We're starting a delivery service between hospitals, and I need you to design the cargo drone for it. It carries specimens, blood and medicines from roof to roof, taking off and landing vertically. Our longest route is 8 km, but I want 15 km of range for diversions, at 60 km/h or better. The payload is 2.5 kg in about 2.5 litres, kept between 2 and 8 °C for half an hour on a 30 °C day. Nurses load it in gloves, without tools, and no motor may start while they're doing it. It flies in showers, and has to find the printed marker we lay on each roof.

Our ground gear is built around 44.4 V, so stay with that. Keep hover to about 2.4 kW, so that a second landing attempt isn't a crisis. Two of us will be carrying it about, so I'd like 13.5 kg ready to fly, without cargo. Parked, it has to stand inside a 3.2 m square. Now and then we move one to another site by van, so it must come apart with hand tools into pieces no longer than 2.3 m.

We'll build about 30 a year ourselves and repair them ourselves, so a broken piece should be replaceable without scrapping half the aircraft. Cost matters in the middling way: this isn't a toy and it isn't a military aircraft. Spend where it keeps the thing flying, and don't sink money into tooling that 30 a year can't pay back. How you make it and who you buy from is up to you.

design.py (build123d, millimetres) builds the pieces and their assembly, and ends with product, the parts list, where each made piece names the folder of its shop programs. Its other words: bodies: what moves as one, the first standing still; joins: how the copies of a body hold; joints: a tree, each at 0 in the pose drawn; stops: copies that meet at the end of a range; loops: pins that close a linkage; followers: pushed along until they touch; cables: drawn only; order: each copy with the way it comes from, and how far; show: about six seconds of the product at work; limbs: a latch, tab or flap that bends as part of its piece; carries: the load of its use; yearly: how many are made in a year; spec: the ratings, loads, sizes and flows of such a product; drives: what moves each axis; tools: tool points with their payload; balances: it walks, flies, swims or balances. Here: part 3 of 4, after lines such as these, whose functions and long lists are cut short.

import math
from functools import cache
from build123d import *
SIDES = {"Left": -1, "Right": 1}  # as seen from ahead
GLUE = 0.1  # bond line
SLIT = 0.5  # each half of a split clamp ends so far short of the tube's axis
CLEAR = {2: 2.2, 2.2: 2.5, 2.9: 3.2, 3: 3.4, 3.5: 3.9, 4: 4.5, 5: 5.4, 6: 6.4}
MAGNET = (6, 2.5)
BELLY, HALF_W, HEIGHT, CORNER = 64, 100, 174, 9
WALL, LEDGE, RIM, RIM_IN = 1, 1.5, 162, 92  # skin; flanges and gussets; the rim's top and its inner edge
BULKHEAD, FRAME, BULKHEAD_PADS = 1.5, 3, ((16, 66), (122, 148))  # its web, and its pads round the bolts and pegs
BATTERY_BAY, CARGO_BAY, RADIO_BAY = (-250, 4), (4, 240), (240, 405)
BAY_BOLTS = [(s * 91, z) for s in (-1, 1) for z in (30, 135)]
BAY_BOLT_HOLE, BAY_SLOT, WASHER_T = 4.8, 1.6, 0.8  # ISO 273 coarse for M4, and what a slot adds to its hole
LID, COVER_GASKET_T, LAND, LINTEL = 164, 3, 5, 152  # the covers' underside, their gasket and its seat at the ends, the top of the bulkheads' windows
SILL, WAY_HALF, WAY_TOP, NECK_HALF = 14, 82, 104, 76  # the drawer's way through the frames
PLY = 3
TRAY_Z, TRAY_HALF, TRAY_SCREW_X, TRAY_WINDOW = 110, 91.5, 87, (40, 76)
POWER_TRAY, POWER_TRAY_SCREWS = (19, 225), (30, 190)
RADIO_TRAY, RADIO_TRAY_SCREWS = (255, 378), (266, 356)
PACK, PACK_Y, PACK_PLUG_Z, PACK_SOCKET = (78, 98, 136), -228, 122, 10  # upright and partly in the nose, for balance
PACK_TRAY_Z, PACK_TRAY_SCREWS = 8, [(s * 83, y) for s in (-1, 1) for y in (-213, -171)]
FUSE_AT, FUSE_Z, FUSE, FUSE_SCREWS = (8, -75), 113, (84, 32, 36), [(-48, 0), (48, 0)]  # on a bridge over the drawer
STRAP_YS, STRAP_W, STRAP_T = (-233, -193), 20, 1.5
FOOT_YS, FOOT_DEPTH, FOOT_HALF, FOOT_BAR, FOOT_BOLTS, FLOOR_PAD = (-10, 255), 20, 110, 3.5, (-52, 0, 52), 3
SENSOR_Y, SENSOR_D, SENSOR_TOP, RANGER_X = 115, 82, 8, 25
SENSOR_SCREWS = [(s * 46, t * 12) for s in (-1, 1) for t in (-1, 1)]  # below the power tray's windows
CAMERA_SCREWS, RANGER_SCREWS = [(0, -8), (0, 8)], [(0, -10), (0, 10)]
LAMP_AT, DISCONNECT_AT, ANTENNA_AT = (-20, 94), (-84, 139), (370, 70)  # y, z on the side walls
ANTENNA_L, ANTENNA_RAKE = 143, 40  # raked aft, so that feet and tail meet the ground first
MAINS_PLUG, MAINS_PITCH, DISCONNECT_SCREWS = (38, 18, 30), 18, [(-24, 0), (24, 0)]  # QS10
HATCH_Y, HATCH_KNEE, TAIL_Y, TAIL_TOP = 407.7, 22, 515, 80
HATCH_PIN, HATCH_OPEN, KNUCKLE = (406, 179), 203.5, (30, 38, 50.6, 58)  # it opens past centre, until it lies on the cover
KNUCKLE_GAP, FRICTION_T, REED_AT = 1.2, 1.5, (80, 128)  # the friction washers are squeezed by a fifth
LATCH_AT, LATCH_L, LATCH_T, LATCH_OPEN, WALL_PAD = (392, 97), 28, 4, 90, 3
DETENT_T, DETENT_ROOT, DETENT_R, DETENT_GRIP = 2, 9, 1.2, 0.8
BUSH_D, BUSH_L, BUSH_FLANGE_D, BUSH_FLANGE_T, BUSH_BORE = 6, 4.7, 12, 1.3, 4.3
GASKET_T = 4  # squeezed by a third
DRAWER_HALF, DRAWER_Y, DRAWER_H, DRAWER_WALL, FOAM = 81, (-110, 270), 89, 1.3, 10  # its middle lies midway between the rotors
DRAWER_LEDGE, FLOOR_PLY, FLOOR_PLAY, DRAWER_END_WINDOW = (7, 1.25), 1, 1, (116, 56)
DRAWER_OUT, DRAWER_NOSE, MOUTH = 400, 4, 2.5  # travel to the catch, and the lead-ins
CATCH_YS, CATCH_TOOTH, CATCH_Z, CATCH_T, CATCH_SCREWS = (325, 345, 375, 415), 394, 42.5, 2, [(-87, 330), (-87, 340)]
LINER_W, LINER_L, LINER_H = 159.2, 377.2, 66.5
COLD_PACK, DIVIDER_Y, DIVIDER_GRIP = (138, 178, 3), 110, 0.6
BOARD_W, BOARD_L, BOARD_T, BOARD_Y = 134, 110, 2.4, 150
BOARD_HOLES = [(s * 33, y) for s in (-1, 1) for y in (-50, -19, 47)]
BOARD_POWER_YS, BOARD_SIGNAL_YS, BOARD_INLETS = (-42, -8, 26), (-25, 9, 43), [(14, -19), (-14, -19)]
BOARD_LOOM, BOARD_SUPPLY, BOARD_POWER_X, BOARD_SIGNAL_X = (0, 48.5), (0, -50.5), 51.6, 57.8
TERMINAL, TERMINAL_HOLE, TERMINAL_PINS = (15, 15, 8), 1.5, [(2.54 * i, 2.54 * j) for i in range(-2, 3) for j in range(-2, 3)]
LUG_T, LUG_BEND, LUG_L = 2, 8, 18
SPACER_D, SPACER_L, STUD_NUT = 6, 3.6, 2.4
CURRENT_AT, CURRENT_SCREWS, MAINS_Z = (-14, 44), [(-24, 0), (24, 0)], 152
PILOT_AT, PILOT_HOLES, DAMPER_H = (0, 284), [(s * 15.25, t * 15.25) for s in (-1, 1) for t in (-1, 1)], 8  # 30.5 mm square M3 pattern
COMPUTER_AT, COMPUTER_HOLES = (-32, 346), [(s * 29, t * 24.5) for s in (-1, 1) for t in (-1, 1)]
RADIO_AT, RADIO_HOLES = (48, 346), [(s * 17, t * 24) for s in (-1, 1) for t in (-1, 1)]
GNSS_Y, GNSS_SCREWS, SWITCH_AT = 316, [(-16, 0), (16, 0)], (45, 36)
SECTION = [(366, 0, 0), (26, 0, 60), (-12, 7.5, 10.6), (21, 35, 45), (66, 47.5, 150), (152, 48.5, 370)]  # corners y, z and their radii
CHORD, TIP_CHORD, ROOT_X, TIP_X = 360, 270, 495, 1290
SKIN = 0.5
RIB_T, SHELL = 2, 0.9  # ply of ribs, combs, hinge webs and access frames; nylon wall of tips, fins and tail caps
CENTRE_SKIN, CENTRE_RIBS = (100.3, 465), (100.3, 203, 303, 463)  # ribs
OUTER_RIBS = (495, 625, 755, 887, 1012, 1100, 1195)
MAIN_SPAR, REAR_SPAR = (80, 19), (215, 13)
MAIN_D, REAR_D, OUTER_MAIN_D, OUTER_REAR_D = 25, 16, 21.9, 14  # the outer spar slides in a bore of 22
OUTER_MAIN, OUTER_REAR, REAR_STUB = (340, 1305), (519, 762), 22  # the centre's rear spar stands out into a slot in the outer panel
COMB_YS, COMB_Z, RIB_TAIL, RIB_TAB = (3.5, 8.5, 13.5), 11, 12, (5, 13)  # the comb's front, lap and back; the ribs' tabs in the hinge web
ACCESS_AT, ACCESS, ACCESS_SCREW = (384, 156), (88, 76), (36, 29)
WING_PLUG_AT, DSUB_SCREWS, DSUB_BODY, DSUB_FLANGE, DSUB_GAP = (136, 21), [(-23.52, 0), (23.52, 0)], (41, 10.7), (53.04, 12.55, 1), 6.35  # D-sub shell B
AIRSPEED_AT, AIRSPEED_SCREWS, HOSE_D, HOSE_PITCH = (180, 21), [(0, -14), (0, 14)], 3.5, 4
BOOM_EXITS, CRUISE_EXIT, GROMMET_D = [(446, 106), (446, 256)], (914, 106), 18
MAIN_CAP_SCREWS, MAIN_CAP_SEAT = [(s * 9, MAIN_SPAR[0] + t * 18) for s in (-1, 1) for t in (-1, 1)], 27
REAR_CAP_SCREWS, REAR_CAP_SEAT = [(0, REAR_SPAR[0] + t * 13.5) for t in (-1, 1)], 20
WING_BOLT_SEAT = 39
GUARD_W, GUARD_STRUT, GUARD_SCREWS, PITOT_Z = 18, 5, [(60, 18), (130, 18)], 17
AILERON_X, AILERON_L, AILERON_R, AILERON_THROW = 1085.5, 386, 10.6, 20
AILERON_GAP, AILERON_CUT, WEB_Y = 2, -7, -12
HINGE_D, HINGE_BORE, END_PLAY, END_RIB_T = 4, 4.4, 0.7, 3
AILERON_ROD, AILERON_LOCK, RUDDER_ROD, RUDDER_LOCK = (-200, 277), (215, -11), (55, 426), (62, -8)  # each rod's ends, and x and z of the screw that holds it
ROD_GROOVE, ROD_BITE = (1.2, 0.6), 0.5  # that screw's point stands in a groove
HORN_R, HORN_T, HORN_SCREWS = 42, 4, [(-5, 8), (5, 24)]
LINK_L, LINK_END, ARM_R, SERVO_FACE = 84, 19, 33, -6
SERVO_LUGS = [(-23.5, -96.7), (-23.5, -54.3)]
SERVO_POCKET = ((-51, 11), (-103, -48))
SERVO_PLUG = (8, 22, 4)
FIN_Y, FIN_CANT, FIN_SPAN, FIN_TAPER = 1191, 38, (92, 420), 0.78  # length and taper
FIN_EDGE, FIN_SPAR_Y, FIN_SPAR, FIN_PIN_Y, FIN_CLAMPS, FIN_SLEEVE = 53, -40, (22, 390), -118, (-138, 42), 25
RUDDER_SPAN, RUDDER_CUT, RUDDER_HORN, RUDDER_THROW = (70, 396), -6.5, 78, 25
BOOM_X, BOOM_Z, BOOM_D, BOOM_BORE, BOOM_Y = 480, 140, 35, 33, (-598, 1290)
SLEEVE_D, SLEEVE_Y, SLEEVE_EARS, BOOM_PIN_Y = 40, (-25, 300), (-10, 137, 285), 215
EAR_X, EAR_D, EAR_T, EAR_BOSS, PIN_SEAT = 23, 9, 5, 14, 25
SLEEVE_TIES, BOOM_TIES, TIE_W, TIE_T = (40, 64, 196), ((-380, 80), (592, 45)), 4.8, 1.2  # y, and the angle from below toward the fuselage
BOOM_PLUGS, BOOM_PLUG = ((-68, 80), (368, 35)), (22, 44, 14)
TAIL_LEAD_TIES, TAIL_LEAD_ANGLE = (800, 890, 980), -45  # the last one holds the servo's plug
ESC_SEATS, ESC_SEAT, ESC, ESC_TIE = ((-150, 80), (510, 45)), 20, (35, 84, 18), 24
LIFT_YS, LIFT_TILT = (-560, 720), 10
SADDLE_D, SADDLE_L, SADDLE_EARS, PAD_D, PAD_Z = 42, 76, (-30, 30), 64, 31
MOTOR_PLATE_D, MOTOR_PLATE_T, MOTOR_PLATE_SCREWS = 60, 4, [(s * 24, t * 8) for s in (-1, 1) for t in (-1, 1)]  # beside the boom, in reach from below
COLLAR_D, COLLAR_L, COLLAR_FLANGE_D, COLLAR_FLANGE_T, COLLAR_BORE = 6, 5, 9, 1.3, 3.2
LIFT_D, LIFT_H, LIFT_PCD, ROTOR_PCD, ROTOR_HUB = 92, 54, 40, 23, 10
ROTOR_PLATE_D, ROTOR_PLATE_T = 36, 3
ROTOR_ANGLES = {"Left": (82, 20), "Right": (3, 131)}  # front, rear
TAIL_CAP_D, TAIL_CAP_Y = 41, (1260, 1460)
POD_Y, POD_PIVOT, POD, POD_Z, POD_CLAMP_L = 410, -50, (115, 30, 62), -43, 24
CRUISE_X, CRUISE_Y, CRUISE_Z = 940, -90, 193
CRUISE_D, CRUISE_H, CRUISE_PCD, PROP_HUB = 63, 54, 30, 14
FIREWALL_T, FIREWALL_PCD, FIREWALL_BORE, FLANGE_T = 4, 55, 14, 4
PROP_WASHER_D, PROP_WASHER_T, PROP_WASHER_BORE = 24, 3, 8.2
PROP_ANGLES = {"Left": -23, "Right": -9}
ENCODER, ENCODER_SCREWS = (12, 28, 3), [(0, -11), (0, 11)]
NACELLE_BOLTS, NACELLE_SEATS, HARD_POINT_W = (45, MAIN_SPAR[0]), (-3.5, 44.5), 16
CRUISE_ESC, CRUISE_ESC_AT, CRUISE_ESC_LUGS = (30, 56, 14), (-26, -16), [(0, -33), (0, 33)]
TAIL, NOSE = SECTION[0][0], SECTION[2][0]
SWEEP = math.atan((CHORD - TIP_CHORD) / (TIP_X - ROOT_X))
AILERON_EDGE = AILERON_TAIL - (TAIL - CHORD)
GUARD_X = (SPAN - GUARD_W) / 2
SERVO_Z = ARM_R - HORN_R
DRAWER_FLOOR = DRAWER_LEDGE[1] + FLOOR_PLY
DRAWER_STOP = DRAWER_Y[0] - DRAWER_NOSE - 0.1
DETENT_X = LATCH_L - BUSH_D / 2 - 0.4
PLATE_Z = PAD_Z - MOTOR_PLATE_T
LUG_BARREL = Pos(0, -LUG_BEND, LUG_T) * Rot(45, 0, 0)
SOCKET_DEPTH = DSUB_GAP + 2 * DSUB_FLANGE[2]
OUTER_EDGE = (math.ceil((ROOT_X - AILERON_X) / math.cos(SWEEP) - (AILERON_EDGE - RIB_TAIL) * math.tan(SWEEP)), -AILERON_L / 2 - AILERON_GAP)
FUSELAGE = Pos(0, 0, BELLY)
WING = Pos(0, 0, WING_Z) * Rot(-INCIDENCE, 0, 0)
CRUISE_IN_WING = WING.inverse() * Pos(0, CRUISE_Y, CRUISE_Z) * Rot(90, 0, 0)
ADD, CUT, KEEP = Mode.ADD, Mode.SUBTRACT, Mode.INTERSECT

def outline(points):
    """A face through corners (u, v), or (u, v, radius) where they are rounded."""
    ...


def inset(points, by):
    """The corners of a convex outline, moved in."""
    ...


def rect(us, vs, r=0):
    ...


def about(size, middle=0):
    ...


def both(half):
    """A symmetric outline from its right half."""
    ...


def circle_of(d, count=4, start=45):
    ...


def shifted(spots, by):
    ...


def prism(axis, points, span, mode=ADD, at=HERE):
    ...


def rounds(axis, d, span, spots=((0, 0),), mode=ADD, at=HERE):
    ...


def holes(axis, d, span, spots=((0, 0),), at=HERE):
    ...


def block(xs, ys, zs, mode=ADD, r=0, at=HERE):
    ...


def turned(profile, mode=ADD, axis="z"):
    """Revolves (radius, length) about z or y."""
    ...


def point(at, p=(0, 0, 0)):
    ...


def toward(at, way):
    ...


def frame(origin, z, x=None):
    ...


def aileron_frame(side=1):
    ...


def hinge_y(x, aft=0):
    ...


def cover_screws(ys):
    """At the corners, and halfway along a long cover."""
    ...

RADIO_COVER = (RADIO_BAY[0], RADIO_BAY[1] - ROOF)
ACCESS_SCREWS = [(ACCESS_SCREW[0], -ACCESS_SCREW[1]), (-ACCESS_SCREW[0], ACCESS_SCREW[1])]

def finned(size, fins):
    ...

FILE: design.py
def make_cable_lug():
    """Its barrel rises at 45 degrees toward -y."""
    with BuildPart() as lug:
        prism("z", [(-7, -LUG_BEND), (7, -LUG_BEND), (7, 7, 7), (-7, 7, 7)], (0, LUG_T))
        holes("z", CLEAR[6], (0, LUG_T))
        loft([LUG_BARREL * Pos(0, 0, z) * outline(points) for z, points in ((-1.4, rect(about(13), about(1), 0.4)), (7, rect(about(9.4), about(9.4), 4.6)), (LUG_L, rect(about(9.4), about(9.4), 4.6)))], ruled=True)
    return lug.part


def make_terminal():
    with BuildPart() as terminal:
        block(about(TERMINAL[0]), about(TERMINAL[1]), (0, TERMINAL[2]), r=0.5)
        holes("z", 6, (0.5, TERMINAL[2]))
    return terminal.part


def make_fuse_holder():
    with BuildPart() as holder:
        block(about(FUSE[0]), about(FUSE[1]), (0, FUSE[2]), r=3)
        block(about(FUSE[0] + 22), about(10), (0, 2), r=4)
        holes("z", CLEAR[2.9], (0, 2), FUSE_SCREWS)
    return holder.part


def make_strap():
    loop = both([(PACK[0], -PLY, 0.3), (PACK[0], PACK[2], 3)])
    with BuildPart() as strap:
        prism("y", inset(loop, -STRAP_T), about(STRAP_W))
        prism("y", loop, about(STRAP_W), CUT)
    return strap.part


def make_case(size, r, spots=(), d=3, depth=6, down=False):
    """A plain unit that stands on z = 0, or hangs from it, with tapped holes in that face."""
    s = -1 if down else 1
    with BuildPart() as unit:
        block(about(size[0]), about(size[1]), (0, s * size[2]), r=r)
        if spots:
            holes("z", d, (0, s * depth), spots)
    return unit.part


def make_landing_camera():
    with BuildPart() as camera:
        add(make_case((24, 24, 14), 2, CAMERA_SCREWS, 2, 6, True))
        rounds("z", 18, (-24, -14))
        holes("z", 13, (-24, -23))
    return camera.part


def make_rangefinder():
    with BuildPart() as unit:
        add(make_case((16, 30, 8), 3, RANGER_SCREWS, 2, 6, True))
        holes("z", 7, (-8, -7), [(0, -4.5), (0, 4.5)])
    return unit.part


def make_flight_controller():
    with BuildPart() as unit:
        block(about(56), about(38), (0, 1.6), r=3)
        block(about(22), about(22), (0, 6), r=1)
        for s in (-1, 1):
            block(about(7, s * 24), about(34), (0, 9))
        holes("z", 3.2, (0, 2), PILOT_HOLES)
    return unit.part


def make_damper():
    with BuildPart() as damper:
        turned([(0, -8), (1.5, -8), (1.5, 0), (4, 0), (3.4, DAMPER_H / 2), (4, DAMPER_H), (1.5, DAMPER_H), (1.5, DAMPER_H - 5.5), (0, DAMPER_H - 5.5)])
    return damper.part


def make_computer():
    with BuildPart() as unit:
        finned((88, 58, 20), 14)
        holes("z", 3, (0, 6), COMPUTER_HOLES)
    return unit.part


def make_radio():
    with BuildPart() as unit:
        finned((44, 58, 18), 8)
        holes("z", 3, (0, 6), RADIO_HOLES)
    return unit.part


def make_satellite_receiver():
    with BuildPart() as unit:
        turned([(0, 0), (25, 0), (25, 14, 7), (0, 14)])
        holes("z", 3, (0, 6), GNSS_SCREWS)
    return unit.part


def make_current_sensor():
    eye = MAINS_Z - TRAY_Z - PLY - STUD_NUT
    with BuildPart() as unit:
        prism("y", both([(15, 0), (15, eye + 12, 10)]), about(14))
        block(about(56), about(10), (0, 1.5), r=3)
        holes("y", 12, about(14), [(0, eye)])
        holes("z", CLEAR[3], (0, 2), CURRENT_SCREWS)
    return unit.part


def make_arming_switch():
    with BuildPart() as switch:
        turned([(0, -16), (4, -16), (4, 0), (5.5, 0), (5.5, 2), (3, 2), (3, 5), (0, 5)])
    return switch.part


def make_reed_switch():
    with BuildPart() as switch:
        turned([(0, -16), (4, -16), (4, 0), (5.5, 0), (5.5, 1.5), (0, 1.5)])
    return switch.part


def make_connector(inside, outside, width, height):
    """A socket with its plug in it, lying at the board's edge (x = 0)."""
    with BuildPart() as pair:
        prism("x", both([(width / 2, 0), (width / 2, height - 1.5), (width / 2 - 1.5, height)]), (-inside, 0))
        block((0, outside), about(width - 1), (0.3, height - 0.5))
    return pair.part


# ---------------------------------------------------------------- where each copy goes, in the order of assembly
PLACES, BODIES, JOINS, JOINTS, LOOPS, STOPS, DRIVES, LIMBS, FOLLOWERS = {}, {"airframe": []}, [], [], [], [], [], [], []
X, Y, Z = (1, 0, 0), (0, 1, 0), (0, 0, 1)
DOWN = (0, 0, -1)


def xyz(v):
    return [round(c, 5) for c in v]


def copy_of(piece, at, body=None, **joins):
    PLACES.setdefault(piece, []).append(at)
    name = f"{piece}-{len(PLACES[piece])}"
    if body:
        BODIES.setdefault(body, []).append(name)
    for kind, others in joins.items():
        JOINS.extend([name, other, kind] for other in ([others] if isinstance(others, str) else others))
    return name


def step(steps, names, way=None, travel=30, **words):
    steps.append({"put": names, **({"from": xyz(way), "travel": travel} if way else {}), **words})


def put(steps, piece, at, way=None, travel=30, body=None, **joins):
    name = copy_of(piece, at, body, **joins)
    step(steps, [name], way, travel)
    return name


def tie_on(steps, piece, at, how="tied", **joins):
    step(steps, [copy_of(piece, at, **joins)], in_place=how)


def drive_in(steps, piece, at, spots, z, way=1, body=None, travel=None, then=None, **joins):
    """Screws, nuts or inserts at spots of a face at height z, from above or from below. then: the further moves out of a closed room, from a spot."""
    names = [copy_of(piece, at * Pos(u, v, z) * Rot(90 - 90 * way, 0, 0), body, **joins) for u, v in spots]
    travel = travel or (float(piece.rpartition("x")[2]) + 2 if piece[-1].isdigit() and "x" in piece else 12)
    if then:
        for name, spot in zip(names, spots):
            step(steps, [name], path=[xyz(point(at, move) - at.position) for move in ((0, 0, way * travel), *then(*spot))])
    else:
        step(steps, names, toward(at, (0, 0, way)), travel)


def build_aside(steps, name, group, way, travel):
    steps.append({"group": name, "steps": group})
    step(steps, ["@" + name], way, travel)


def hinge(name, on, moves, at, axis, **words):
    JOINTS.append({"name": name, "type": "hinge", "on": on, "moves": moves, "at": xyz(point(at)), "axis": xyz(toward(at, axis)), **words})


def on_wall(s, at):
    """A frame on a side wall: z out of it, y up."""
    return FUSELAGE * frame((s * HALF_W, *at), (s, 0, 0), (0, s, 0))

def on_bulkhead(y):
    """A frame across the fuselage: x as it is, y up, z forward."""
    return FUSELAGE * Pos(0, y, 0) * Rot(90, 0, 0)


PACK_WAY = [[0, 0, PLY + 0.3], [0, 34, 0], [0, 0, HEIGHT]]  # over the stop, out of the nose, and up


def fit_fuselage(steps):
    bay = put(steps, "Cargo bay", FUSELAGE)
    from_above = lambda x, z: [(-0.85 * x, 0, 0), (0, HEIGHT + 10 - z, 0)]

    def bolt_up(y, way):
        drive_in(steps, "Washer M4", on_bulkhead(y), BAY_BOLTS, way * FRAME, way, then=from_above)
        drive_in(steps, "Cap screw M4x10", on_bulkhead(y), BAY_BOLTS, way * (FRAME + WASHER_T), way, then=from_above)

    drive_in(steps, "Insert M4", on_bulkhead(CARGO_BAY[0]), BAY_BOLTS, 0, press=bay)
    drive_in(steps, "Insert M4", on_bulkhead(CARGO_BAY[1]), BAY_BOLTS, 0, -1, press=bay)
    battery_bay = put(steps, "Battery bay", FUSELAGE, (0, -1, 0))
    bolt_up(CARGO_BAY[0], 1)
    group = []
    nose = put(group, "Nose", FUSELAGE)
    drive_in(group, "Insert M4", on_bulkhead(BATTERY_BAY[0]), BAY_BOLTS, 0, -1, press=nose)
    build_aside(steps, "nose", group, (0, -1, 0), 30)
    bolt_up(BATTERY_BAY[0], -1)
    radio_bay = put(steps, "Radio bay", FUSELAGE, Y)
    bolt_up(CARGO_BAY[1], -1)
    drive_in(steps, "Insert M3", FUSELAGE, cover_screws(BATTERY_BAY), LID, press=battery_bay)
    for y in FOOT_YS:
        put(steps, "Foot", Pos(0, y, 0), DOWN)
        drive_in(steps, "Button screw M4x12", FUSELAGE, [(x, y) for x in FOOT_BOLTS], FLOOR_PAD)
        drive_in(steps, "Lock nut M4", FUSELAGE, [(x, y) for x in FOOT_BOLTS], -3, -1, travel=7)

    group, dish = [], FUSELAGE * Pos(0, SENSOR_Y, 0)
    put(group, "Sensor dish", dish)
    put(group, "Landing camera", dish * Pos(0, 0, SENSOR_TOP), DOWN)
    put(group, "Rangefinder", dish * Pos(RANGER_X, 0, SENSOR_TOP), DOWN)
    drive_in(group, "Cap screw M2x6", dish, CAMERA_SCREWS + shifted(RANGER_SCREWS, (RANGER_X, 0)), SENSOR_TOP + 1.5)
    build_aside(steps, "landing sensors", group, Z, 200)
    drive_in(steps, "Tapping screw 2.2x6.5", dish, SENSOR_SCREWS, SENSOR_TOP + 1.5)

    step(steps, [copy_of("Battery tray", FUSELAGE * Pos(0, 0, PACK_TRAY_Z))], path=PACK_WAY)
    put(steps, "Battery stop", FUSELAGE * Pos(0, 0, PACK_TRAY_Z + PLY), Z, 180)
    drive_in(steps, "Tapping screw 2.9x9.5", FUSELAGE, PACK_TRAY_SCREWS[::2], PACK_TRAY_Z + PLY)
    drive_in(steps, "Tapping screw 2.9x13", FUSELAGE, PACK_TRAY_SCREWS[1::2], PACK_TRAY_Z + 2 * PLY)
    fuse = FUSELAGE * Pos(*FUSE_AT, FUSE_Z)
    put(steps, "Main fuse", fuse, Z, 60)
    drive_in(steps, "Tapping screw 2.9x9.5", fuse, FUSE_SCREWS, 2)
    put(steps, "Disconnect socket", on_wall(1, DISCONNECT_AT), X)
    drive_in(steps, "Tapping screw 2.2x6.5", on_wall(1, DISCONNECT_AT), DISCONNECT_SCREWS, 2)
    for s in SIDES.values():
        put(steps, "Status lamp", on_wall(s, LAMP_AT), (s, 0, 0))
        drive_in(steps, "Panel nut", on_wall(s, LAMP_AT), [(0, 0)], -5, -1, travel=30, then=lambda *_: [(0, HEIGHT - LAMP_AT[1] + 10, 0)])
        step(steps, [copy_of("Antenna jack", on_wall(s, ANTENNA_AT))], path=[[-s * 40, 0, 0], [0, 0, HEIGHT]])
        put(steps, "Jack nut", on_wall(s, ANTENNA_AT), (s, 0, 0))
    reed = on_bulkhead(RADIO_BAY[1]) * Pos(*REED_AT) * Rot(180, 0, 0)
    put(steps, "Reed switch", reed, Y)
    drive_in(steps, "Panel nut", reed, [(0, 0)], -FRAME, -1, travel=15, then=lambda *_: [(-30, 0, 0), (0, 0, -10), (0, -50, 0)])
    return battery_bay, bay, radio_bay


UNLATCHED = {f"{side.lower()} latch": LATCH_OPEN for side in SIDES}


def limb(name, of, box, at, swing):
    LIMBS.append({"name": name, "of": of, "box": box, "at": xyz(at), "axis": list(X), "range": swing})


def fit_hatch(steps, radio_bay):
    put(steps, "Hatch gasket", on_bulkhead(RADIO_BAY[1] + GASKET_T), Y, glue=radio_bay)
    group, studs = [], {}
    hatch = put(group, "Cargo hatch", FUSELAGE, body="cargo hatch")
    put(group, "Hatch magnet", on_bulkhead(HATCH_Y + MAGNET[1]) * Pos(*REED_AT), (0, -1, 0), 10, "cargo hatch", glue=hatch)
    for s in SIDES.values():
        stud = on_wall(s, (LATCH_AT[0] + LATCH_L, LATCH_AT[1]))
        studs[s] = put(group, "Latch bush", stud, (s, 0, 0), body="cargo hatch")
        drive_in(group, "Button screw M4x16", stud, [(0, 0)], BUSH_L + BUSH_FLANGE_T, body="cargo hatch")
        drive_in(group, "Lock nut M4", stud, [(0, 0)], -WALL_PAD, -1, "cargo hatch", 30, lambda *_: [(-s * 30, 0, 0)])
    build_aside(steps, "hatch", group, Y, 40)
    for s in SIDES.values():  # four rubber washers hold the hatch at any angle with 0.5 N m; its weight gives 0.2
        pin = FUSELAGE * frame((0, *HATCH_PIN), (s, 0, 0), Y)
        brakes = [put(steps, "Friction washer", pin * Pos(0, 0, x), Z, 12) for x in (KNUCKLE[1], KNUCKLE[2] - FRICTION_T)]
        drive_in(steps, "Cap screw M3x35", pin, [(0, 0)], KNUCKLE[-1])
        drive_in(steps, "Lock nut M3", pin, [(0, 0)], KNUCKLE[0], -1)
    for side, s in SIDES.items():
        pivot, name, group = on_wall(s, LATCH_AT), f"{side.lower()} latch", []
        at = FUSELAGE * frame((s * (HALF_W + LATCH_T / 2), *LATCH_AT), X, Y)
        put(group, "Latch bush", pivot)
        washer = put(group, "Wave washer", pivot * Pos(0, 0, LATCH_T + 0.1), (-s, 0, 0), 10)
        latch = put(group, "Latch", at, (-s, 0, 0), 10, name)
        steps.append({"group": name, "steps": group})
        step(steps, ["@" + name], (s, 0, 0), 20, turn={"at": xyz(point(pivot)), "axis": list(X), "angle": 60})
        drive_in(steps, "Button screw M4x16", pivot, [(0, 0)], BUSH_L + BUSH_FLANGE_T)
        drive_in(steps, "Lock nut M4", pivot, [(0, 0)], -WALL_PAD, -1, travel=30, then=lambda *_: [(-s * 20, 0, 0), (0, HEIGHT, 0)])
        hinge(name, "airframe", name, at, Z, range=[0, LATCH_OPEN], holds_by=[washer, latch])
        STOPS.extend([{"joint": name, "at": 0, "between": [latch, radio_bay]}, {"joint": name, "at": LATCH_OPEN, "between": [latch, radio_bay]}])
        limb(f"{name} tongue", latch, [[DETENT_X - DETENT_T - 0.5, -5, -LATCH_T], [DETENT_X + 1.5, DETENT_ROOT - 1, LATCH_T]], point(at, (DETENT_X - DETENT_T / 2, DETENT_ROOT - 1, 0)), [-7, 0])
        FOLLOWERS.append({"joint": f"{name} tongue", "between": [f"{name} tongue", studs[s]], "toward": 1})
    hinge("cargo hatch", "airframe", "cargo hatch", FUSELAGE * Pos(0, *HATCH_PIN), X, range=[0, HATCH_OPEN], after=UNLATCHED, holds_by=[brakes[0], hatch])
    STOPS.append({"joint": "cargo hatch", "at": HATCH_OPEN, "between": [hatch, "Radio bay cover-1"]})


def fit_drawer(steps, battery_bay):
    group, middle = [], FUSELAGE * Pos(0, sum(DRAWER_Y) / 2, SILL + DRAWER_FLOOR)
    cold = lambda s, z: middle * Pos(0, s * (COLD_PACK[1] / 2 + 0.3), FOAM + z)
    drawer = put(group, "Drawer", FUSELAGE * Pos(0, 0, SILL) * Rot(0, 0, 90), body="drawer")
    put(group, "Drawer handle", FUSELAGE * Pos(0, 0, SILL), Y, body="drawer", glue=drawer)
    bottom = put(group, "Drawer floor", middle * Pos(0, 0, -FLOOR_PLY), Z, 100, "drawer", glue=drawer)
    floor = put(group, "Liner panel", middle, Z, 100, "drawer", glue=bottom)
    walls = [put(group, "Liner side", middle * frame((s * LINER_W / 2, 0, FOAM + LINER_H / 2), (-s, 0, 0), Z), Z, 100, "drawer", glue=[drawer, floor]) for s in (-1, 1)]
    ends = [put(group, "Liner end", middle * frame((0, s * LINER_L / 2, FOAM + LINER_H / 2), (0, -s, 0), X), Z, 100, "drawer", glue=[drawer, floor]) for s in (-1, 1)]
    for s in (-1, 1):
        pack = put(group, "Cold pack", cold(s, 0), Z, 100, "drawer", rests=floor)
        put(group, "Liner divider", middle * frame((0, s * DIVIDER_Y, FOAM + LINER_H / 2 - 0.25), (0, s, 0), X), Z, 100, "drawer", rests=pack)
    put(group, "Temperature logger", middle * Pos(0, LINER_L / 2 - FOAM - 5, FOAM + COLD_PACK[2] + 1), Z, 100, "drawer", glue=ends[1])
    for s, name in ((-1, "front lid"), (1, "rear lid")):
        aside = []
        lid = put(aside, "Liner lid", middle * Pos(0, s * LINER_L / 4, FOAM + LINER_H), body="drawer", rests=walls)
        put(aside, "Cold pack", cold(s, LINER_H - COLD_PACK[2]), DOWN, 10, "drawer", glue=lid)
        build_aside(group, name, aside, Z, 20)
    build_aside(steps, "drawer", group, Y, RADIO_BAY[1] - DRAWER_STOP + 10)
    catch, (root, end) = copy_of("Drawer catch", FUSELAGE), CATCH_YS[2:]
    step(steps, [catch], path=[[0, 26, 0], [0, 0, 6], [4, 0, 0], [0, 80, 0]])
    drive_in(steps, "Tapping screw 2.9x13", FUSELAGE, CATCH_SCREWS, CATCH_Z - CATCH_T)
    limb("drawer catch", catch, [[-HALF_W, root + 1, CATCH_Z - CATCH_T - 1], [0, end + 1, CATCH_Z + 5]], point(FUSELAGE, (-WAY_HALF - 3.5, root + 1, CATCH_Z - CATCH_T / 2)), [-12.5, 0])
    JOINTS.append({"name": "drawer", "type": "slide", "on": "airframe", "moves": "drawer", "at": xyz(point(middle, (0, 0, -DRAWER_FLOOR))), "axis": list(Y),
                   "range": [0, DRAWER_OUT], "after": {**UNLATCHED, "cargo hatch": HATCH_OPEN}})
    STOPS.extend([{"joint": "drawer", "at": 0, "between": [drawer, battery_bay]}, {"joint": "drawer", "at": DRAWER_OUT, "between": [drawer, "drawer catch"]}])


TRAY = FUSELAGE * Pos(0, 0, TRAY_Z)
BOARD = TRAY * Pos(0, BOARD_Y, PLY + STUD_NUT + SPACER_L)


def fit_electronics(steps):
    group, wiring = [], []
    board = put(wiring, "Power board", BOARD)
    for s in SIDES.values():
        for piece, ys in (("Power connector", BOARD_POWER_YS), ("Signal connector", BOARD_SIGNAL_YS)):
            step(wiring, [copy_of(piece, BOARD * Pos(s * BOARD_W / 2, y, BOARD_T) * Rot(0, 0, 90 - 90 * s), solder=board) for y in ys], Z)
    put(wiring, "Loom connector", BOARD * Pos(*BOARD_LOOM, BOARD_T), Z, solder=board)
    put(wiring, "Supply connector", BOARD * Pos(*BOARD_SUPPLY, BOARD_T), Z, solder=board)
    drive_in(wiring, "Battery terminal", BOARD, BOARD_INLETS, BOARD_T, solder=board)
    put(group, "Power tray", TRAY)
    studs, sensor_studs = shifted(BOARD_HOLES, (0, BOARD_Y)), shifted(CURRENT_SCREWS, CURRENT_AT)  # the spars shut the tray in; board and sensor come off these from above
    drive_in(group, "Cap screw M3x16", TRAY, studs, 0, -1)
    drive_in(group, "Cap screw M3x12", TRAY, sensor_studs, 0, -1)
    drive_in(group, "Nut M3", TRAY, studs + sensor_studs, PLY, travel=16)
    drive_in(group, "Board spacer", TRAY, studs, PLY + STUD_NUT, travel=16)
    build_aside(group, "power board", wiring, Z, 20)
    drive_in(group, "Lock nut M3", BOARD, BOARD_HOLES, BOARD_T)
    put(group, "Current sensor", TRAY * Pos(*CURRENT_AT, PLY + STUD_NUT), Z)
    drive_in(group, "Lock nut M3", TRAY, sensor_studs, PLY + STUD_NUT + 1.5)
    build_aside(steps, "power tray", group, Z, 70)
    drive_in(steps, "Tapping screw 2.9x9.5", TRAY, [(s * TRAY_SCREW_X, y) for s in (-1, 1) for y in POWER_TRAY_SCREWS], PLY)
    drive_in(steps, "Cable lug", BOARD, BOARD_INLETS, BOARD_T + TERMINAL[2])
    drive_in(steps, "Button screw M6x8", BOARD, BOARD_INLETS, BOARD_T + TERMINAL[2] + LUG_T)

    group, pilot = [], shifted(PILOT_HOLES, PILOT_AT)
    put(group, "Radio tray", TRAY)
    drive_in(group, "Damper", TRAY, pilot, PLY)
    drive_in(group, "Lock nut M3", TRAY, pilot, 0, -1)
    put(group, "Flight controller", TRAY * Pos(*PILOT_AT, PLY + DAMPER_H), Z)
    drive_in(group, "Button screw M3x6", TRAY, pilot, PLY + DAMPER_H + 1.6)
    put(group, "Computer", TRAY * Pos(*COMPUTER_AT, PLY), Z)
    put(group, "Radio", TRAY * Pos(*RADIO_AT, PLY), Z)
    drive_in(group, "Button screw M3x8", TRAY, shifted(COMPUTER_HOLES, COMPUTER_AT) + shifted(RADIO_HOLES, RADIO_AT), 0, -1)
    build_aside(steps, "radio tray", group, Z, 70)
    drive_in(steps, "Tapping screw 2.9x9.5", TRAY, [(s * TRAY_SCREW_X, y) for s in (-1, 1) for y in RADIO_TRAY_SCREWS], PLY)


def along_span(x, spot, s=1):
    return WING * frame((s * x, *spot), (s, 0, 0), (0, s, 0))


def rib_place(x, s):
    return WING * Plane.YZ.offset(x if s > 0 else -x - RIB_T).location


def comb_place(s):
    return WING * Pos(0, 0, COMB_Z + RIB_T / 2) * Rot(0, 90 - 90 * s, 0) * Pos(0, 0, -RIB_T / 2)


def on_root(s, x, spot, facing):
    """A frame on a face across the span, with z outboard (facing = 1) or inboard, and y up."""
    return WING * frame((s * x, *spot), (s * facing, 0, 0), (0, s * facing, 0))


def fit_centre_wing(steps, bay):
    spars = [put(steps, piece, along_span(0, at), X, 620, glue=bay) for piece, at in (("Main spar", MAIN_SPAR), ("Rear spar", REAR_SPAR))]
    up, down = toward(WING, Z), toward(WING, DOWN)
    for side, s in SIDES.items():
        out = (s, 0, 0)
        ribs = [put(steps, "Centre rib", rib_place(x, s), out, ROOT_X + 5 - x, glue=spars) for x in CENTRE_RIBS]
        put(steps, "Centre comb", comb_place(s), toward(WING, (0, -1, 0)), glue=ribs)
        group, access = [], WING * Pos(s * ACCESS_AT[0], ACCESS_AT[1], 0)
        sill = put(group, "Access frame", access, glue=ribs[2:])
        drive_in(group, "Nut M2", access, [(s * x, y) for x, y in ACCESS_SCREWS], SKIN + GLUE + RIB_T, glue=sill)
        build_aside(steps, f"{side.lower()} access frame", group, down, 40)
        skin = put(steps, f"{side} centre skin", WING, out, 400, glue=[*ribs, sill])
        put(steps, "Centre edge strip", WING * Pos(s * sum(CENTRE_SKIN) / 2, CHORD, 0), out, 400, glue=skin)
        step(steps, [copy_of("Grommet", WING * Pos(s * x, y, 0), snap=skin) for x, y in BOOM_EXITS], down, 10)
        group, at = [], WING * Pos(s * BOOM_X, 0, 0)
        core = put(group, "Joiner core", at, clamp=spars)
        drive_in(group, "Insert M4", at, [(0, MAIN_SPAR[0])], MAIN_SPAR[1] - MAIN_D / 2 - 0.5, press=core)
        put(group, "Joiner fairing", at, toward(WING, Y), glue=core)
        build_aside(steps, f"{side.lower()} joiner", group, down, 70)
        put(steps, "Main spar cap", at, up, clamp=spars[0])
        drive_in(steps, "Tapping screw 3.5x19", at, MAIN_CAP_SCREWS, MAIN_CAP_SEAT)
        put(steps, "Rear spar cap", at, up, clamp=spars[1])
        drive_in(steps, "Tapping screw 3.5x16", at, REAR_CAP_SCREWS, REAR_CAP_SEAT)
        socket = on_root(s, ROOT_X - SOCKET_DEPTH, WING_PLUG_AT, 1)
        put(steps, "Wing socket", socket, out)
        drive_in(steps, "Tapping screw 2.9x9.5", socket, DSUB_SCREWS, DSUB_FLANGE[2])


def fit_rod(steps, piece, at, s, lock):
    """A hinge rod stands out at the tip; with its screw undone it pulls out, and the control surface comes off."""
    out = toward(at, (s, 0, 0))
    put(steps, piece, at * frame((0, 0, 0), (s, 0, 0)), out, 490)
    drive_in(steps, f"Tapping screw 2.2x{-lock[1] - HINGE_D / 2 + ROD_BITE}", at, [(s * lock[0], 0)], lock[1], -1)


def fit_servo(steps, name, at, s, throw):
    """A servo, its arm, and the pushrod to a control surface's horn. at: on the hinge, in the plane of the horn."""
    arm, link, group = f"{name} arm", f"{name} pushrod", []
    shaft = lambda u, x: at * frame((s * u, -LINK_L, SERVO_Z), (s, 0, 0), x)
    case, output = copy_of("Servo case", shaft(SERVO_FACE, Y)), copy_of("Servo output", shaft(SERVO_FACE, Y), arm)
    step(group, [case, output])
    put(group, "Servo arm", shaft(0, DOWN), toward(at, (s, 0, 0)), 10, arm, press=output)
    drive_in(group, "Button screw M3x6", shaft(0, DOWN), [(0, 0)], HORN_T / 2, body=arm)
    build_aside(steps, f"{name} servo", group, toward(at, DOWN), 30)
    drive_in(steps, "Tapping screw 2.2x9.5", at, [(s * x, y) for x, y in SERVO_LUGS], SERVO_Z - 1, -1)
    group, pins = [], [at * frame((s * HORN_T / 2, y, -HORN_R), (s, 0, 0), (0, way, 0)) for y, way in ((-LINK_L, 1), (0, -1))]
    put(group, "Pushrod", at * frame((s * (HORN_T / 2 + 3.5), -10, -HORN_R), Y), body=link)
    for pin, body in zip(pins, (arm, name)):
        put(group, "Nut M2", pin * frame((LINK_END, 0, 3.5), X), toward(pin, (-1, 0, 0)), 14, link)
        step(group, [copy_of("Link socket", pin, link), copy_of("Link ball", pin, body)], toward(pin, (-1, 0, 0)), 12)
    build_aside(steps, link, group, toward(at, (s, 0, 0)), 20)
    for pin, body, length in zip(pins, (arm, name), (14, 25)):
        drive_in(steps, f"Cap screw M2x{length}", pin, [(0, 0)], 7, body=body)
        drive_in(steps, "Lock nut M2", pin, [(0, 0)], -HORN_T, -1, body, length - 9)
    swing = round(math.degrees(math.asin(HORN_R / ARM_R * math.sin(math.radians(throw)))))
    hinge(f"{name} servo", "airframe", arm, at * Pos(s * SERVO_FACE, -LINK_L, SERVO_Z), X, range=[-swing, swing])
    hinge(link, arm, link, at * Pos(s * (HORN_T / 2 + 3.5), -LINK_L, -HORN_R), X)
    hinge(name, "airframe", name, at, X)
    LOOPS.append({"between": [link, name], "at": xyz(point(pins[1], (0, 0, 3.5))), "axis": xyz(toward(at, X))})
    DRIVES.append({"joint": f"{name} servo", "by": [case, output], "rated": 1, "peak": 2, "speed": 400})


def motor(steps, kind, name, at, bearing_zs, rated, peak, rpm):
    fixed = [copy_of(f"{kind} motor base", at), copy_of(f"{kind} motor stator", at), *(copy_of(f"{kind} motor bearing", at * Pos(0, 0, z)) for z in bearing_zs)]
    bell = copy_of(f"{kind} motor bell", at, name)
    step(steps, [*fixed, bell], toward(at, Z), 20)
    hinge(name, "airframe", name, at * Pos(0, 0, 22), Z)
    DRIVES.append({"joint": name, "by": [fixed[1], bell], "rated": rated, "peak": peak, "speed": rpm * 6})
    return bell


def on_boom(s, y, angle):
    """A frame on a boom's axis whose z points down, and by that angle toward the fuselage."""
    return Pos(s * BOOM_X, y, BOOM_Z) * Rot(0, 180 + s * angle, 0)


def lift_place(s, y):
    return Pos(s * BOOM_X, y, BOOM_Z) * Rot(0, -s * LIFT_TILT, 0)


def fin_place(s):
    return Pos(s * BOOM_X, FIN_Y, BOOM_Z) * Rot(0, -s * FIN_CANT, 0)


def clamp_shut(steps, piece, at, ears, tube, pins=()):
    put(steps, piece, at, toward(at, DOWN), clamp=tube)
    drive_in(steps, "Tapping screw 3.5x16", at, [(s * EAR_X, y) for s in (-1, 1) for y in ears], -SLIT - EAR_T, -1)
    for y in pins:
        drive_in(steps, "Tapping screw 3.5x13", at, [(0, y)], -PIN_SEAT, -1)


def fit_boom(steps, side, s):
    low, axis, whole = side.lower(), Pos(s * BOOM_X, 0, BOOM_Z), []
    boom = put(whole, f"{side} boom", axis)
    put(whole, "Boom nose", axis * Pos(0, BOOM_Y[0], 0), (0, -1, 0), glue=boom)
    put(whole, "Tail cap", axis * Pos(0, TAIL_CAP_Y[0], 0), Y, 40, glue=boom)
    for end, y in zip(("front", "rear"), LIFT_YS):
        group, drive, at = [], [], lift_place(s, y)
        put(group, "Motor saddle", at, clamp=boom)
        step(group, [copy_of("Motor collar", at * Pos(*spot, PLATE_Z) * Rot(180, 0, 0)) for spot in MOTOR_PLATE_SCREWS], toward(at, DOWN), 30)
        put(drive, "Motor plate", at * Pos(0, 0, PLATE_Z))
        motor(drive, "Lift", f"{end} {low} rotor", at * Pos(0, 0, PAD_Z) * Rot(0, 0, 180 * (end == "rear")), (2, 36), 2, 4, 4500)
        drive_in(drive, "Button screw M4x10", at, circle_of(LIFT_PCD), PLATE_Z, -1)
        build_aside(group, f"{end} {low} motor", drive, toward(at, Z), 20)
        drive_in(group, "Cap screw M3x10", at, MOTOR_PLATE_SCREWS, PLATE_Z - COLLAR_L - COLLAR_FLANGE_T, -1, travel=24)
        build_aside(whole, f"{end} {low} saddle", group, toward(at, Z), 30)
        clamp_shut(whole, "Saddle cap", at, SADDLE_EARS, boom, (0,))
    for y, angle in ESC_SEATS:
        at = on_boom(s, y, angle)
        seat = put(whole, "Controller seat", at, toward(at, Z), glue=boom)
        unit = put(whole, "Lift controller", at * Pos(0, 0, ESC_SEAT), toward(at, Z), glue=seat)
        for shift in (-ESC_TIE, ESC_TIE):
            tie_on(whole, "Controller tie", at * Pos(0, shift, 0), tie=[boom, unit])

    group, at, name = [], fin_place(s), f"{low} ruddervator"
    out = toward(at, (s, 0, 0))
    root = put(group, f"{side} fin root", at, clamp=boom)
    spar = put(group, "Fin spar", at * frame((0, FIN_SPAR_Y, 0), (s, 0, 0)), out, 80, glue=root)
    put(group, "Fin pin", at * frame((s * (FIN_SPAN[0] - 10), FIN_PIN_Y, 0), (s, 0, 0)), out, glue=root)
    put(group, "Fin", at * Rot(0, 90 - 90 * s, 0), out, 310, glue=[root, spar])
    put(group, f"{side} ruddervator", at, Y, 70, name)
    fit_rod(group, "Ruddervator rod", at, s, RUDDER_LOCK)
    fit_servo(group, name, at * Pos(s * RUDDER_HORN, 0, 0), s, RUDDER_THROW)
    build_aside(whole, f"{low} fin", group, out, 30)
    for y in FIN_CLAMPS:
        clamp_shut(whole, "Fin clamp", at * frame((0, y, 0), (s, 0, 0), Z), (0,), boom, (0,))

    if s > 0:
        at, pivot = on_boom(s, POD_Y, 0), axis * Pos(0, POD_Y, POD_PIVOT)
        put(whole, "Camera clamp", at, DOWN, clamp=boom)
        clamp_shut(whole, "Camera clamp cap", at, (0,), boom)
        put(whole, "Pod camera", pivot, DOWN)
        put(whole, "Thumb screw", pivot * frame((-7.8, 0, 0), (-1, 0, 0), Z), (-1, 0, 0))
        put(whole, "Lock nut M5", pivot * frame((7.8, 0, 0), X), X, 10)
    for y, angle in BOOM_TIES:
        tie_on(whole, "Boom tie", on_boom(s, y, angle), tie=boom)
    for y in TAIL_LEAD_TIES[:-1]:
        tie_on(whole, "Lead tie", on_boom(s, y, TAIL_LEAD_ANGLE), tie=boom)
    for piece, tie, place in (*(("Boom connector", "Connector tie", place) for place in BOOM_PLUGS), ("Servo connector", "Lead tie", (TAIL_LEAD_TIES[-1], TAIL_LEAD_ANGLE))):
        at = on_boom(s, *place)
        plug = put(whole, piece, at * Pos(0, 0, BOOM_D / 2), toward(at, Z))
        tie_on(whole, tie, at, tie=[boom, plug])
    build_aside(steps, f"{low} boom", whole, DOWN, 60)
    core = f"Joiner core-{1 + (s > 0)}"
    JOINS.append([core, boom, "clamp"])
    clamp_shut(steps, "Boom cap", axis, SLEEVE_EARS, boom, (BOOM_PIN_Y,))
    for y in SLEEVE_TIES:
        tie_on(steps, "Sleeve tie", on_boom(s, y, ESC_SEATS[0][1]), tie=core)


def cruise_place(s):
    return WING * Pos(s * CRUISE_X, 0, 0) * CRUISE_IN_WING


def aileron_plug(s):
    """Beside the servo, under the roof of its pocket."""
    return WING * aileron_frame(s) * Pos(s * (SERVO_POCKET[0][0] + SERVO_PLUG[0] / 2 + 0.5), -LINK_L + 8, SERVO_Z + 8 - SERVO_PLUG[2])


def fit_outer_panel(steps, side, s):
    low, out, panel = side.lower(), (s, 0, 0), []
    up, down, hinge_at = toward(WING, Z), toward(WING, DOWN), WING * aileron_frame(s)
    aft, along = toward(hinge_at, Y), toward(hinge_at, out)
    spar, ribs, inboard = put(panel, "Outer spar", along_span(0, MAIN_SPAR, s)), [], (-s, 0, 0)
    for name, x in zip("BCDEFG", OUTER_RIBS[1:]):
        ribs.append(put(panel, f"Outer rib {name}", rib_place(x, s), out, OUTER_MAIN[1] + 5 - x, glue=spar))
        if name == "D":
            put(panel, "Hinge bush", WING * Pos(s * (x + RIB_T), hinge_y(x + RIB_T), AILERON_R) * Rot(0, 90 - 90 * s, 0), out, 10, glue=ribs[-1])
            hard = put(panel, "Hard point", WING * Pos(s * CRUISE_X, 0, 0), out, 380, glue=spar)
    rear_spar = put(panel, "Outer rear spar", along_span(0, REAR_SPAR, s), inboard, 280, glue=ribs[:2])
    fitting = put(panel, f"{side} root fitting", WING, inboard, glue=rear_spar)
    ribs.insert(0, put(panel, "Outer rib A", rib_place(ROOT_X, s), inboard, ROOT_X + 5 - OUTER_MAIN[0], glue=[spar, fitting]))
    put(panel, "Outer comb", comb_place(s), toward(WING, (0, -1, 0)), glue=[*ribs, hard])
    tray = put(panel, f"{side} servo tray", WING, down, glue=ribs[4:6])
    web = copy_of("Hinge web", hinge_at * Pos(0, WEB_Y - RIB_T / 2, SKIN + GLUE - AILERON_R) * Rot(90, 90 - 90 * s, 0) * Pos(0, 0, -RIB_T / 2), glue=ribs[4:])
    step(panel, [web], path=[xyz(toward(WING, Y) * (RIB_T + 0.3)), xyz(up * 40)])
    skin = put(panel, f"{side} outer skin", WING, toward(WING, (s * (TAIL - NOSE), 0, -SECTION[2][1] * math.tan(SWEEP))), 820, glue=[*ribs, hard, tray, web])
    put(panel, "Outer edge strip", hinge_at * Pos(s * sum(OUTER_EDGE) / 2, AILERON_EDGE, -AILERON_R), -along, 420, glue=skin)
    plug = on_root(s, ROOT_X, WING_PLUG_AT, -1)
    put(panel, "Wing plug", plug, inboard, press=f"Wing socket-{1 + (s > 0)}")  # it mates as the panel slides home, and the wing bolt locks it
    drive_in(panel, "Tapping screw 2.9x9.5", plug, DSUB_SCREWS, DSUB_FLANGE[2])
    put(panel, "Grommet", WING * Pos(s * CRUISE_EXIT[0], CRUISE_EXIT[1], 0), down, 10, snap=skin)
    put(panel, f"{side} wing tip", WING, out, 50, glue=[spar, skin])

    group, name = [], f"{low} aileron"
    cover_skin = put(group, "Aileron skin", hinge_at, body=name)
    put(group, "Aileron edge strip", hinge_at * Pos(0, AILERON_EDGE, -AILERON_R), along, 400, name, glue=cover_skin)
    put(group, "Aileron horn rib", hinge_at, along, 210, name, glue=cover_skin)
    for t in (-1, 1):
        put(group, "Aileron end rib", hinge_at * Pos(t * (AILERON_L - END_RIB_T) / 2, 0, 0), toward(hinge_at, (t, 0, 0)), 10, name, glue=cover_skin)
    put(group, "Aileron horn", hinge_at, down, body=name)
    drive_in(group, "Tapping screw 2.2x9.5", hinge_at, HORN_SCREWS, -AILERON_R - 2, -1, name)
    build_aside(panel, name, group, aft, 110)
    fit_rod(panel, "Aileron rod", hinge_at, s, AILERON_LOCK)
    put(panel, "Servo connector", aileron_plug(s), down, glue=tray)
    fit_servo(panel, name, hinge_at, s, AILERON_THROW)

    guard_at = WING * Pos(s * GUARD_X, 0, 0)
    guard = put(panel, "Tip guard", guard_at, out)
    drive_in(panel, "Tapping screw 2.9x13", guard_at * Plane.YZ.location, GUARD_SCREWS, s * GUARD_STRUT / 2, s)
    if s < 0:
        put(panel, "Pitot tube", guard_at * Pos(0, 0, PITOT_Z), toward(WING, (0, -1, 0)), 40, glue=guard)
        sensor = on_root(s, ROOT_X, AIRSPEED_AT, -1)
        put(panel, "Airspeed sensor", sensor, inboard)
        drive_in(panel, "Tapping screw 2.2x9.5", sensor, AIRSPEED_SCREWS, 1.5)

    group, drive, at, nacelle = [], [], cruise_place(s), WING * Pos(s * CRUISE_X, 0, 0)
    put(drive, "Firewall", at * Pos(0, 0, -FIREWALL_T))
    bell = motor(drive, "Cruise", f"{low} propeller", at, (2, 35), 1.2, 2, 6500)
    drive_in(drive, "Button screw M4x10", at, circle_of(CRUISE_PCD), -FIREWALL_T, -1)
    put(drive, "Encoder magnet", at * Pos(0, 0, 0.8 - MAGNET[1]), toward(at, DOWN), 10, f"{low} propeller", glue=bell)
    put(drive, "Encoder", at * Pos(0, 0, -FIREWALL_T), toward(at, DOWN), 10)
    drive_in(drive, "Cap screw M2x6", at, ENCODER_SCREWS, -FIREWALL_T - ENCODER[2], -1)
    put(group, f"{side} nacelle", nacelle)
    build_aside(group, f"{low} cruise motor", drive, toward(at, Z), 20)
    drive_in(group, "Cap screw M3x8", at, circle_of(FIREWALL_PCD), -FIREWALL_T - FLANGE_T, -1, then=lambda x, y: [(x / 2, y / 2, 0)])
    unit = nacelle * Pos(0, *CRUISE_ESC_AT) * Rot(0, 180, 0)
    put(group, "Cruise controller", unit, down)
    drive_in(group, "Tapping screw 2.2x6.5", unit, CRUISE_ESC_LUGS, 1.5)
    build_aside(panel, f"{low} nacelle", group, toward(WING, (0, -1, 0)), 110)
    drive_in(panel, "Cap screw M4x55", nacelle, [(0, y) for y in NACELLE_BOLTS], NACELLE_SEATS[0], -1)
    drive_in(panel, "Lock nut M4", nacelle, [(0, y) for y in NACELLE_BOLTS], NACELLE_SEATS[1])

    build_aside(steps, f"{low} outer panel", panel, out, 170)
    drive_in(steps, "Cap screw M4x40", WING, [(s * BOOM_X, MAIN_SPAR[0])], WING_BOLT_SEAT)
    access = WING * Pos(s * ACCESS_AT[0], ACCESS_AT[1], 0)
    put(steps, "Access cover", access * Pos(0, 0, SKIN / 2) * Rot(0, 90 - 90 * s, 0), down)
    drive_in(steps, "Cap screw M2x6", access, [(s * x, y) for x, y in ACCESS_SCREWS], 0, -1)


def fit_covers(steps, bays):
    put(steps, "Cover gasket", FUSELAGE * Pos(0, 0, RIM), Z, glue=bays)
    group = []
    put(group, "Cargo bay cover", FUSELAGE)
    put(group, "Arming switch", FUSELAGE * Pos(*SWITCH_AT, HEIGHT), Z)
    drive_in(group, "Panel nut", FUSELAGE, [SWITCH_AT], HEIGHT - WALL, -1, travel=20)
    build_aside(steps, "cargo bay cover", group, Z, 30)
    drive_in(steps, "Tapping screw 2.9x9.5", FUSELAGE, cover_screws(CARGO_BAY), LID + 2, travel=22)
    group = []
    put(group, "Radio bay cover", FUSELAGE)
    put(group, "Satellite receiver", FUSELAGE * Pos(0, GNSS_Y, HEIGHT), Z)
    drive_in(group, "Button screw M3x6", FUSELAGE, shifted(GNSS_SCREWS, (0, GNSS_Y)), HEIGHT - WALL, -1)
    build_aside(steps, "radio bay cover", group, Z, 30)
    drive_in(steps, "Tapping screw 2.9x9.5", FUSELAGE, cover_screws(RADIO_COVER), LID + 2, travel=22)
    for s in SIDES.values():
        put(steps, "Antenna", on_wall(s, ANTENNA_AT) * Pos(0, 0, 2.5) * Rot(0, 0, s * ANTENNA_RAKE), (s, 0, 0))
    packs = []
    for s in SIDES.values():
        at = FUSELAGE * Pos(s * PACK[0] / 2, PACK_Y, PACK_TRAY_Z + PLY)
        packs.append(copy_of("Battery", at))
        step(steps, packs[-1:], path=PACK_WAY)
        put(steps, "Battery plug", at * Pos(0, PACK[1] / 2 + PACK_SOCKET, PACK_PLUG_Z), Y, 14, press=packs[-1])
    for y in STRAP_YS:
        tie_on(steps, "Battery strap", FUSELAGE * Pos(0, y, PACK_TRAY_Z + PLY), "threaded", tie=packs)
    put(steps, "Battery hatch", FUSELAGE, Z)
    drive_in(steps, "Cap screw M3x8", FUSELAGE, cover_screws(BATTERY_BAY), LID + 2, travel=22)

def fit_propellers(steps):
    for side, s in SIDES.items():
        for end, y, angle, hand in zip(("front", "rear"), LIFT_YS, ROTOR_ANGLES[side], (s, -s)):
            name, at = f"{end} {side.lower()} rotor", lift_place(s, y) * Pos(0, 0, PAD_Z + LIFT_H)
            put(steps, "Anticlockwise rotor" if hand > 0 else "Clockwise rotor", at * Rot(0, 0, angle), toward(at, Z), body=name)
            put(steps, "Rotor plate", at * Pos(0, 0, ROTOR_HUB) * Rot(0, 0, angle), toward(at, Z), body=name)
            drive_in(steps, "Button screw M3x20", at * Rot(0, 0, angle), circle_of(ROTOR_PCD), ROTOR_HUB + ROTOR_PLATE_T, body=name)
            bell = next(c for c in BODIES[name] if "bell" in c)
            PLACES["Lift motor bell"][int(bell.rpartition("-")[2]) - 1] = at * Pos(0, 0, -LIFT_H) * Rot(0, 0, angle)  # turned with its rotor
        name, at = f"{side.lower()} propeller", cruise_place(s) * Pos(0, 0, CRUISE_H)
        put(steps, "Cruise propeller", at * Rot(0, 0, PROP_ANGLES[side]), toward(at, Z), 35, name)
        put(steps, "Propeller washer", at * Pos(0, 0, PROP_HUB), toward(at, Z), body=name)
        put(steps, "Lock nut M8", at * Pos(0, 0, PROP_HUB + PROP_WASHER_T), toward(at, Z), body=name)
    put(steps, "Disconnect key", on_wall(1, DISCONNECT_AT), X, press="Disconnect socket-1")


def fit_all():
    steps = []
    battery_bay, cargo_bay, radio_bay = bays = fit_fuselage(steps)
    fit_drawer(steps, battery_bay)
    fit_hatch(steps, radio_bay)
    fit_electronics(steps)
    fit_centre_wing(steps, cargo_bay)
    for side, s in SIDES.items():
        fit_boom(steps, side, s)
    for side, s in SIDES.items():
        fit_outer_panel(steps, side, s)
    fit_covers(steps, bays)
    fit_propellers(steps)
    return steps


ORDER = fit_all()


# ---------------------------------------------------------------- cables
# 44.4 V: two 6S packs in series (350 A), through the loop key, the 300 A fuse and the current sensor to the power board (16 mm2). It carries 55 A in
#         hover and 13 A in cruise; all six motors at peak torque take 4 x 50 + 2 x 36 = 272 A, for seconds. Each motor's branch has a 60 A fuse,
#         an XT60 socket and 4 mm2 leads, and passes a boom connector or two 40 A contacts a pole of the wing connector. The packs never open in
#         flight, so braking (60 A into 25 milliohms) and the leads' inductance (40 mJ into the board's 880 uF) lift a full bus to 53 V at most.
# 7.4 V, 2 x 5 A: a fused converter for each side's two servos (1 A each at work, 2 A stalled), and a fuse for each servo. The left one also feeds
#         the airspeed sensor, the right one the flight controller's second input.
# 5 V, 4 A: fused converter; flight controller and computer, and from them GNSS, lamps, current sensor, rangefinder and landing camera.
# 12 V, 1 A: fused converter; radio and pod camera.
# Each motor has three phase leads from its own controller, which also brakes it. A cruise controller limits its current to 36 A (6500 rpm at
# rest takes 1.8 N m, 32 A), and feeds and reads an encoder, by which it parks the blades level. The flight controller frees the cruise motors only
# above 2 m on the rangefinder, and lands only when both report parked. Its ten outputs and the airspeed signal pass through the loom to the power
# board, and leave it on the signal sockets beside the XT60s. The arming button, the radio's motor stop and the reed switch are its inputs: on the
# ground, an open cargo hatch blocks every motor. The loop key cuts all drives. The cargo logger is wireless and has its own cell.
# A boom comes off at its two connectors and the camera's plug, a fin or a servo at the servo's connector.
MAINS_D, SUPPLY_D, PHASE_D, SIGNAL_D, CORE_D = 8.5, 4.2, 3.6, 2.4, 1.3
RED_LEAD, BLACK_LEAD, WHITE_LEAD, ORANGE_LEAD = "#8a1612 rubber", "black rubber", "white rubber", "orange rubber"
CABLES = []


def course(corners, bend, aside=0, normal=Y):
    """Points and directions along corners that are rounded to the radius bend; aside shifts it, for leads that lie side by side."""
    corners = [Vector(c) for c in corners]
    ways = [(b - a).normalized() for a, b in zip(corners, corners[1:])]
    normal = (Vector(normal) - ways[0] * Vector(normal).dot(ways[0])).normalized()
    points = [(corners[0] + normal * aside, ways[0])]
    for corner, before, after in zip(corners[1:], ways, ways[1:]):
        angle = before.get_angle(after)
        back = bend * math.tan(math.radians(angle) / 2)
        if angle > 1:
            points.append((corner - before * back + normal * aside, before))
            normal = normal.rotate(Axis((0, 0, 0), before.cross(after)), angle)
            points.append((corner + after * back + normal * aside, after))
    points.append((corners[-1] + normal * aside, ways[-1]))
    return [p for k, p in enumerate(points) if k == 0 or (p[0] - points[k - 1][0]).length > 0.5]


def cable(d, finish, points):
    CABLES.append({"d": d, "finish": finish, "through": [["airframe", xyz(at), xyz(way)] for at, way in points]})


def lead(corners, finish=BLACK_LEAD, d=SIGNAL_D):
    cable(d, finish, course(corners, 3.3 * d, 0, (0.3, 0.5, 0.8)))


def servo_lead(corners, normal=Y):
    for k, finish in zip((-1, 0, 1), (BLACK_LEAD, RED_LEAD, ORANGE_LEAD)):
        cable(CORE_D, finish, course(corners, 4.5 * CORE_D, k * 1.04 * CORE_D, normal))


def feeder(corners, normal=Y, signal=None, signal_side=1):
    """A supply pair and its signal lead. signal: the socket that this starts from, if it has its own."""
    bend = 3.2 * SUPPLY_D + 4
    for aside, finish in ((-0.52 * SUPPLY_D, BLACK_LEAD), (0.52 * SUPPLY_D, RED_LEAD)):
        cable(SUPPLY_D, finish, course(corners, bend, aside, normal))
    points = course(corners, bend, signal_side * (1.04 * SUPPLY_D + 0.55 * SIGNAL_D), normal)
    cable(SIGNAL_D, BLACK_LEAD, [(signal, points[0][1]), *points[1:]] if signal else points)


def phases(corners, normal):
    for k in (-1, 0, 1):
        cable(PHASE_D, BLACK_LEAD, course(corners, 4.3 * PHASE_D, k * 1.04 * PHASE_D, normal))
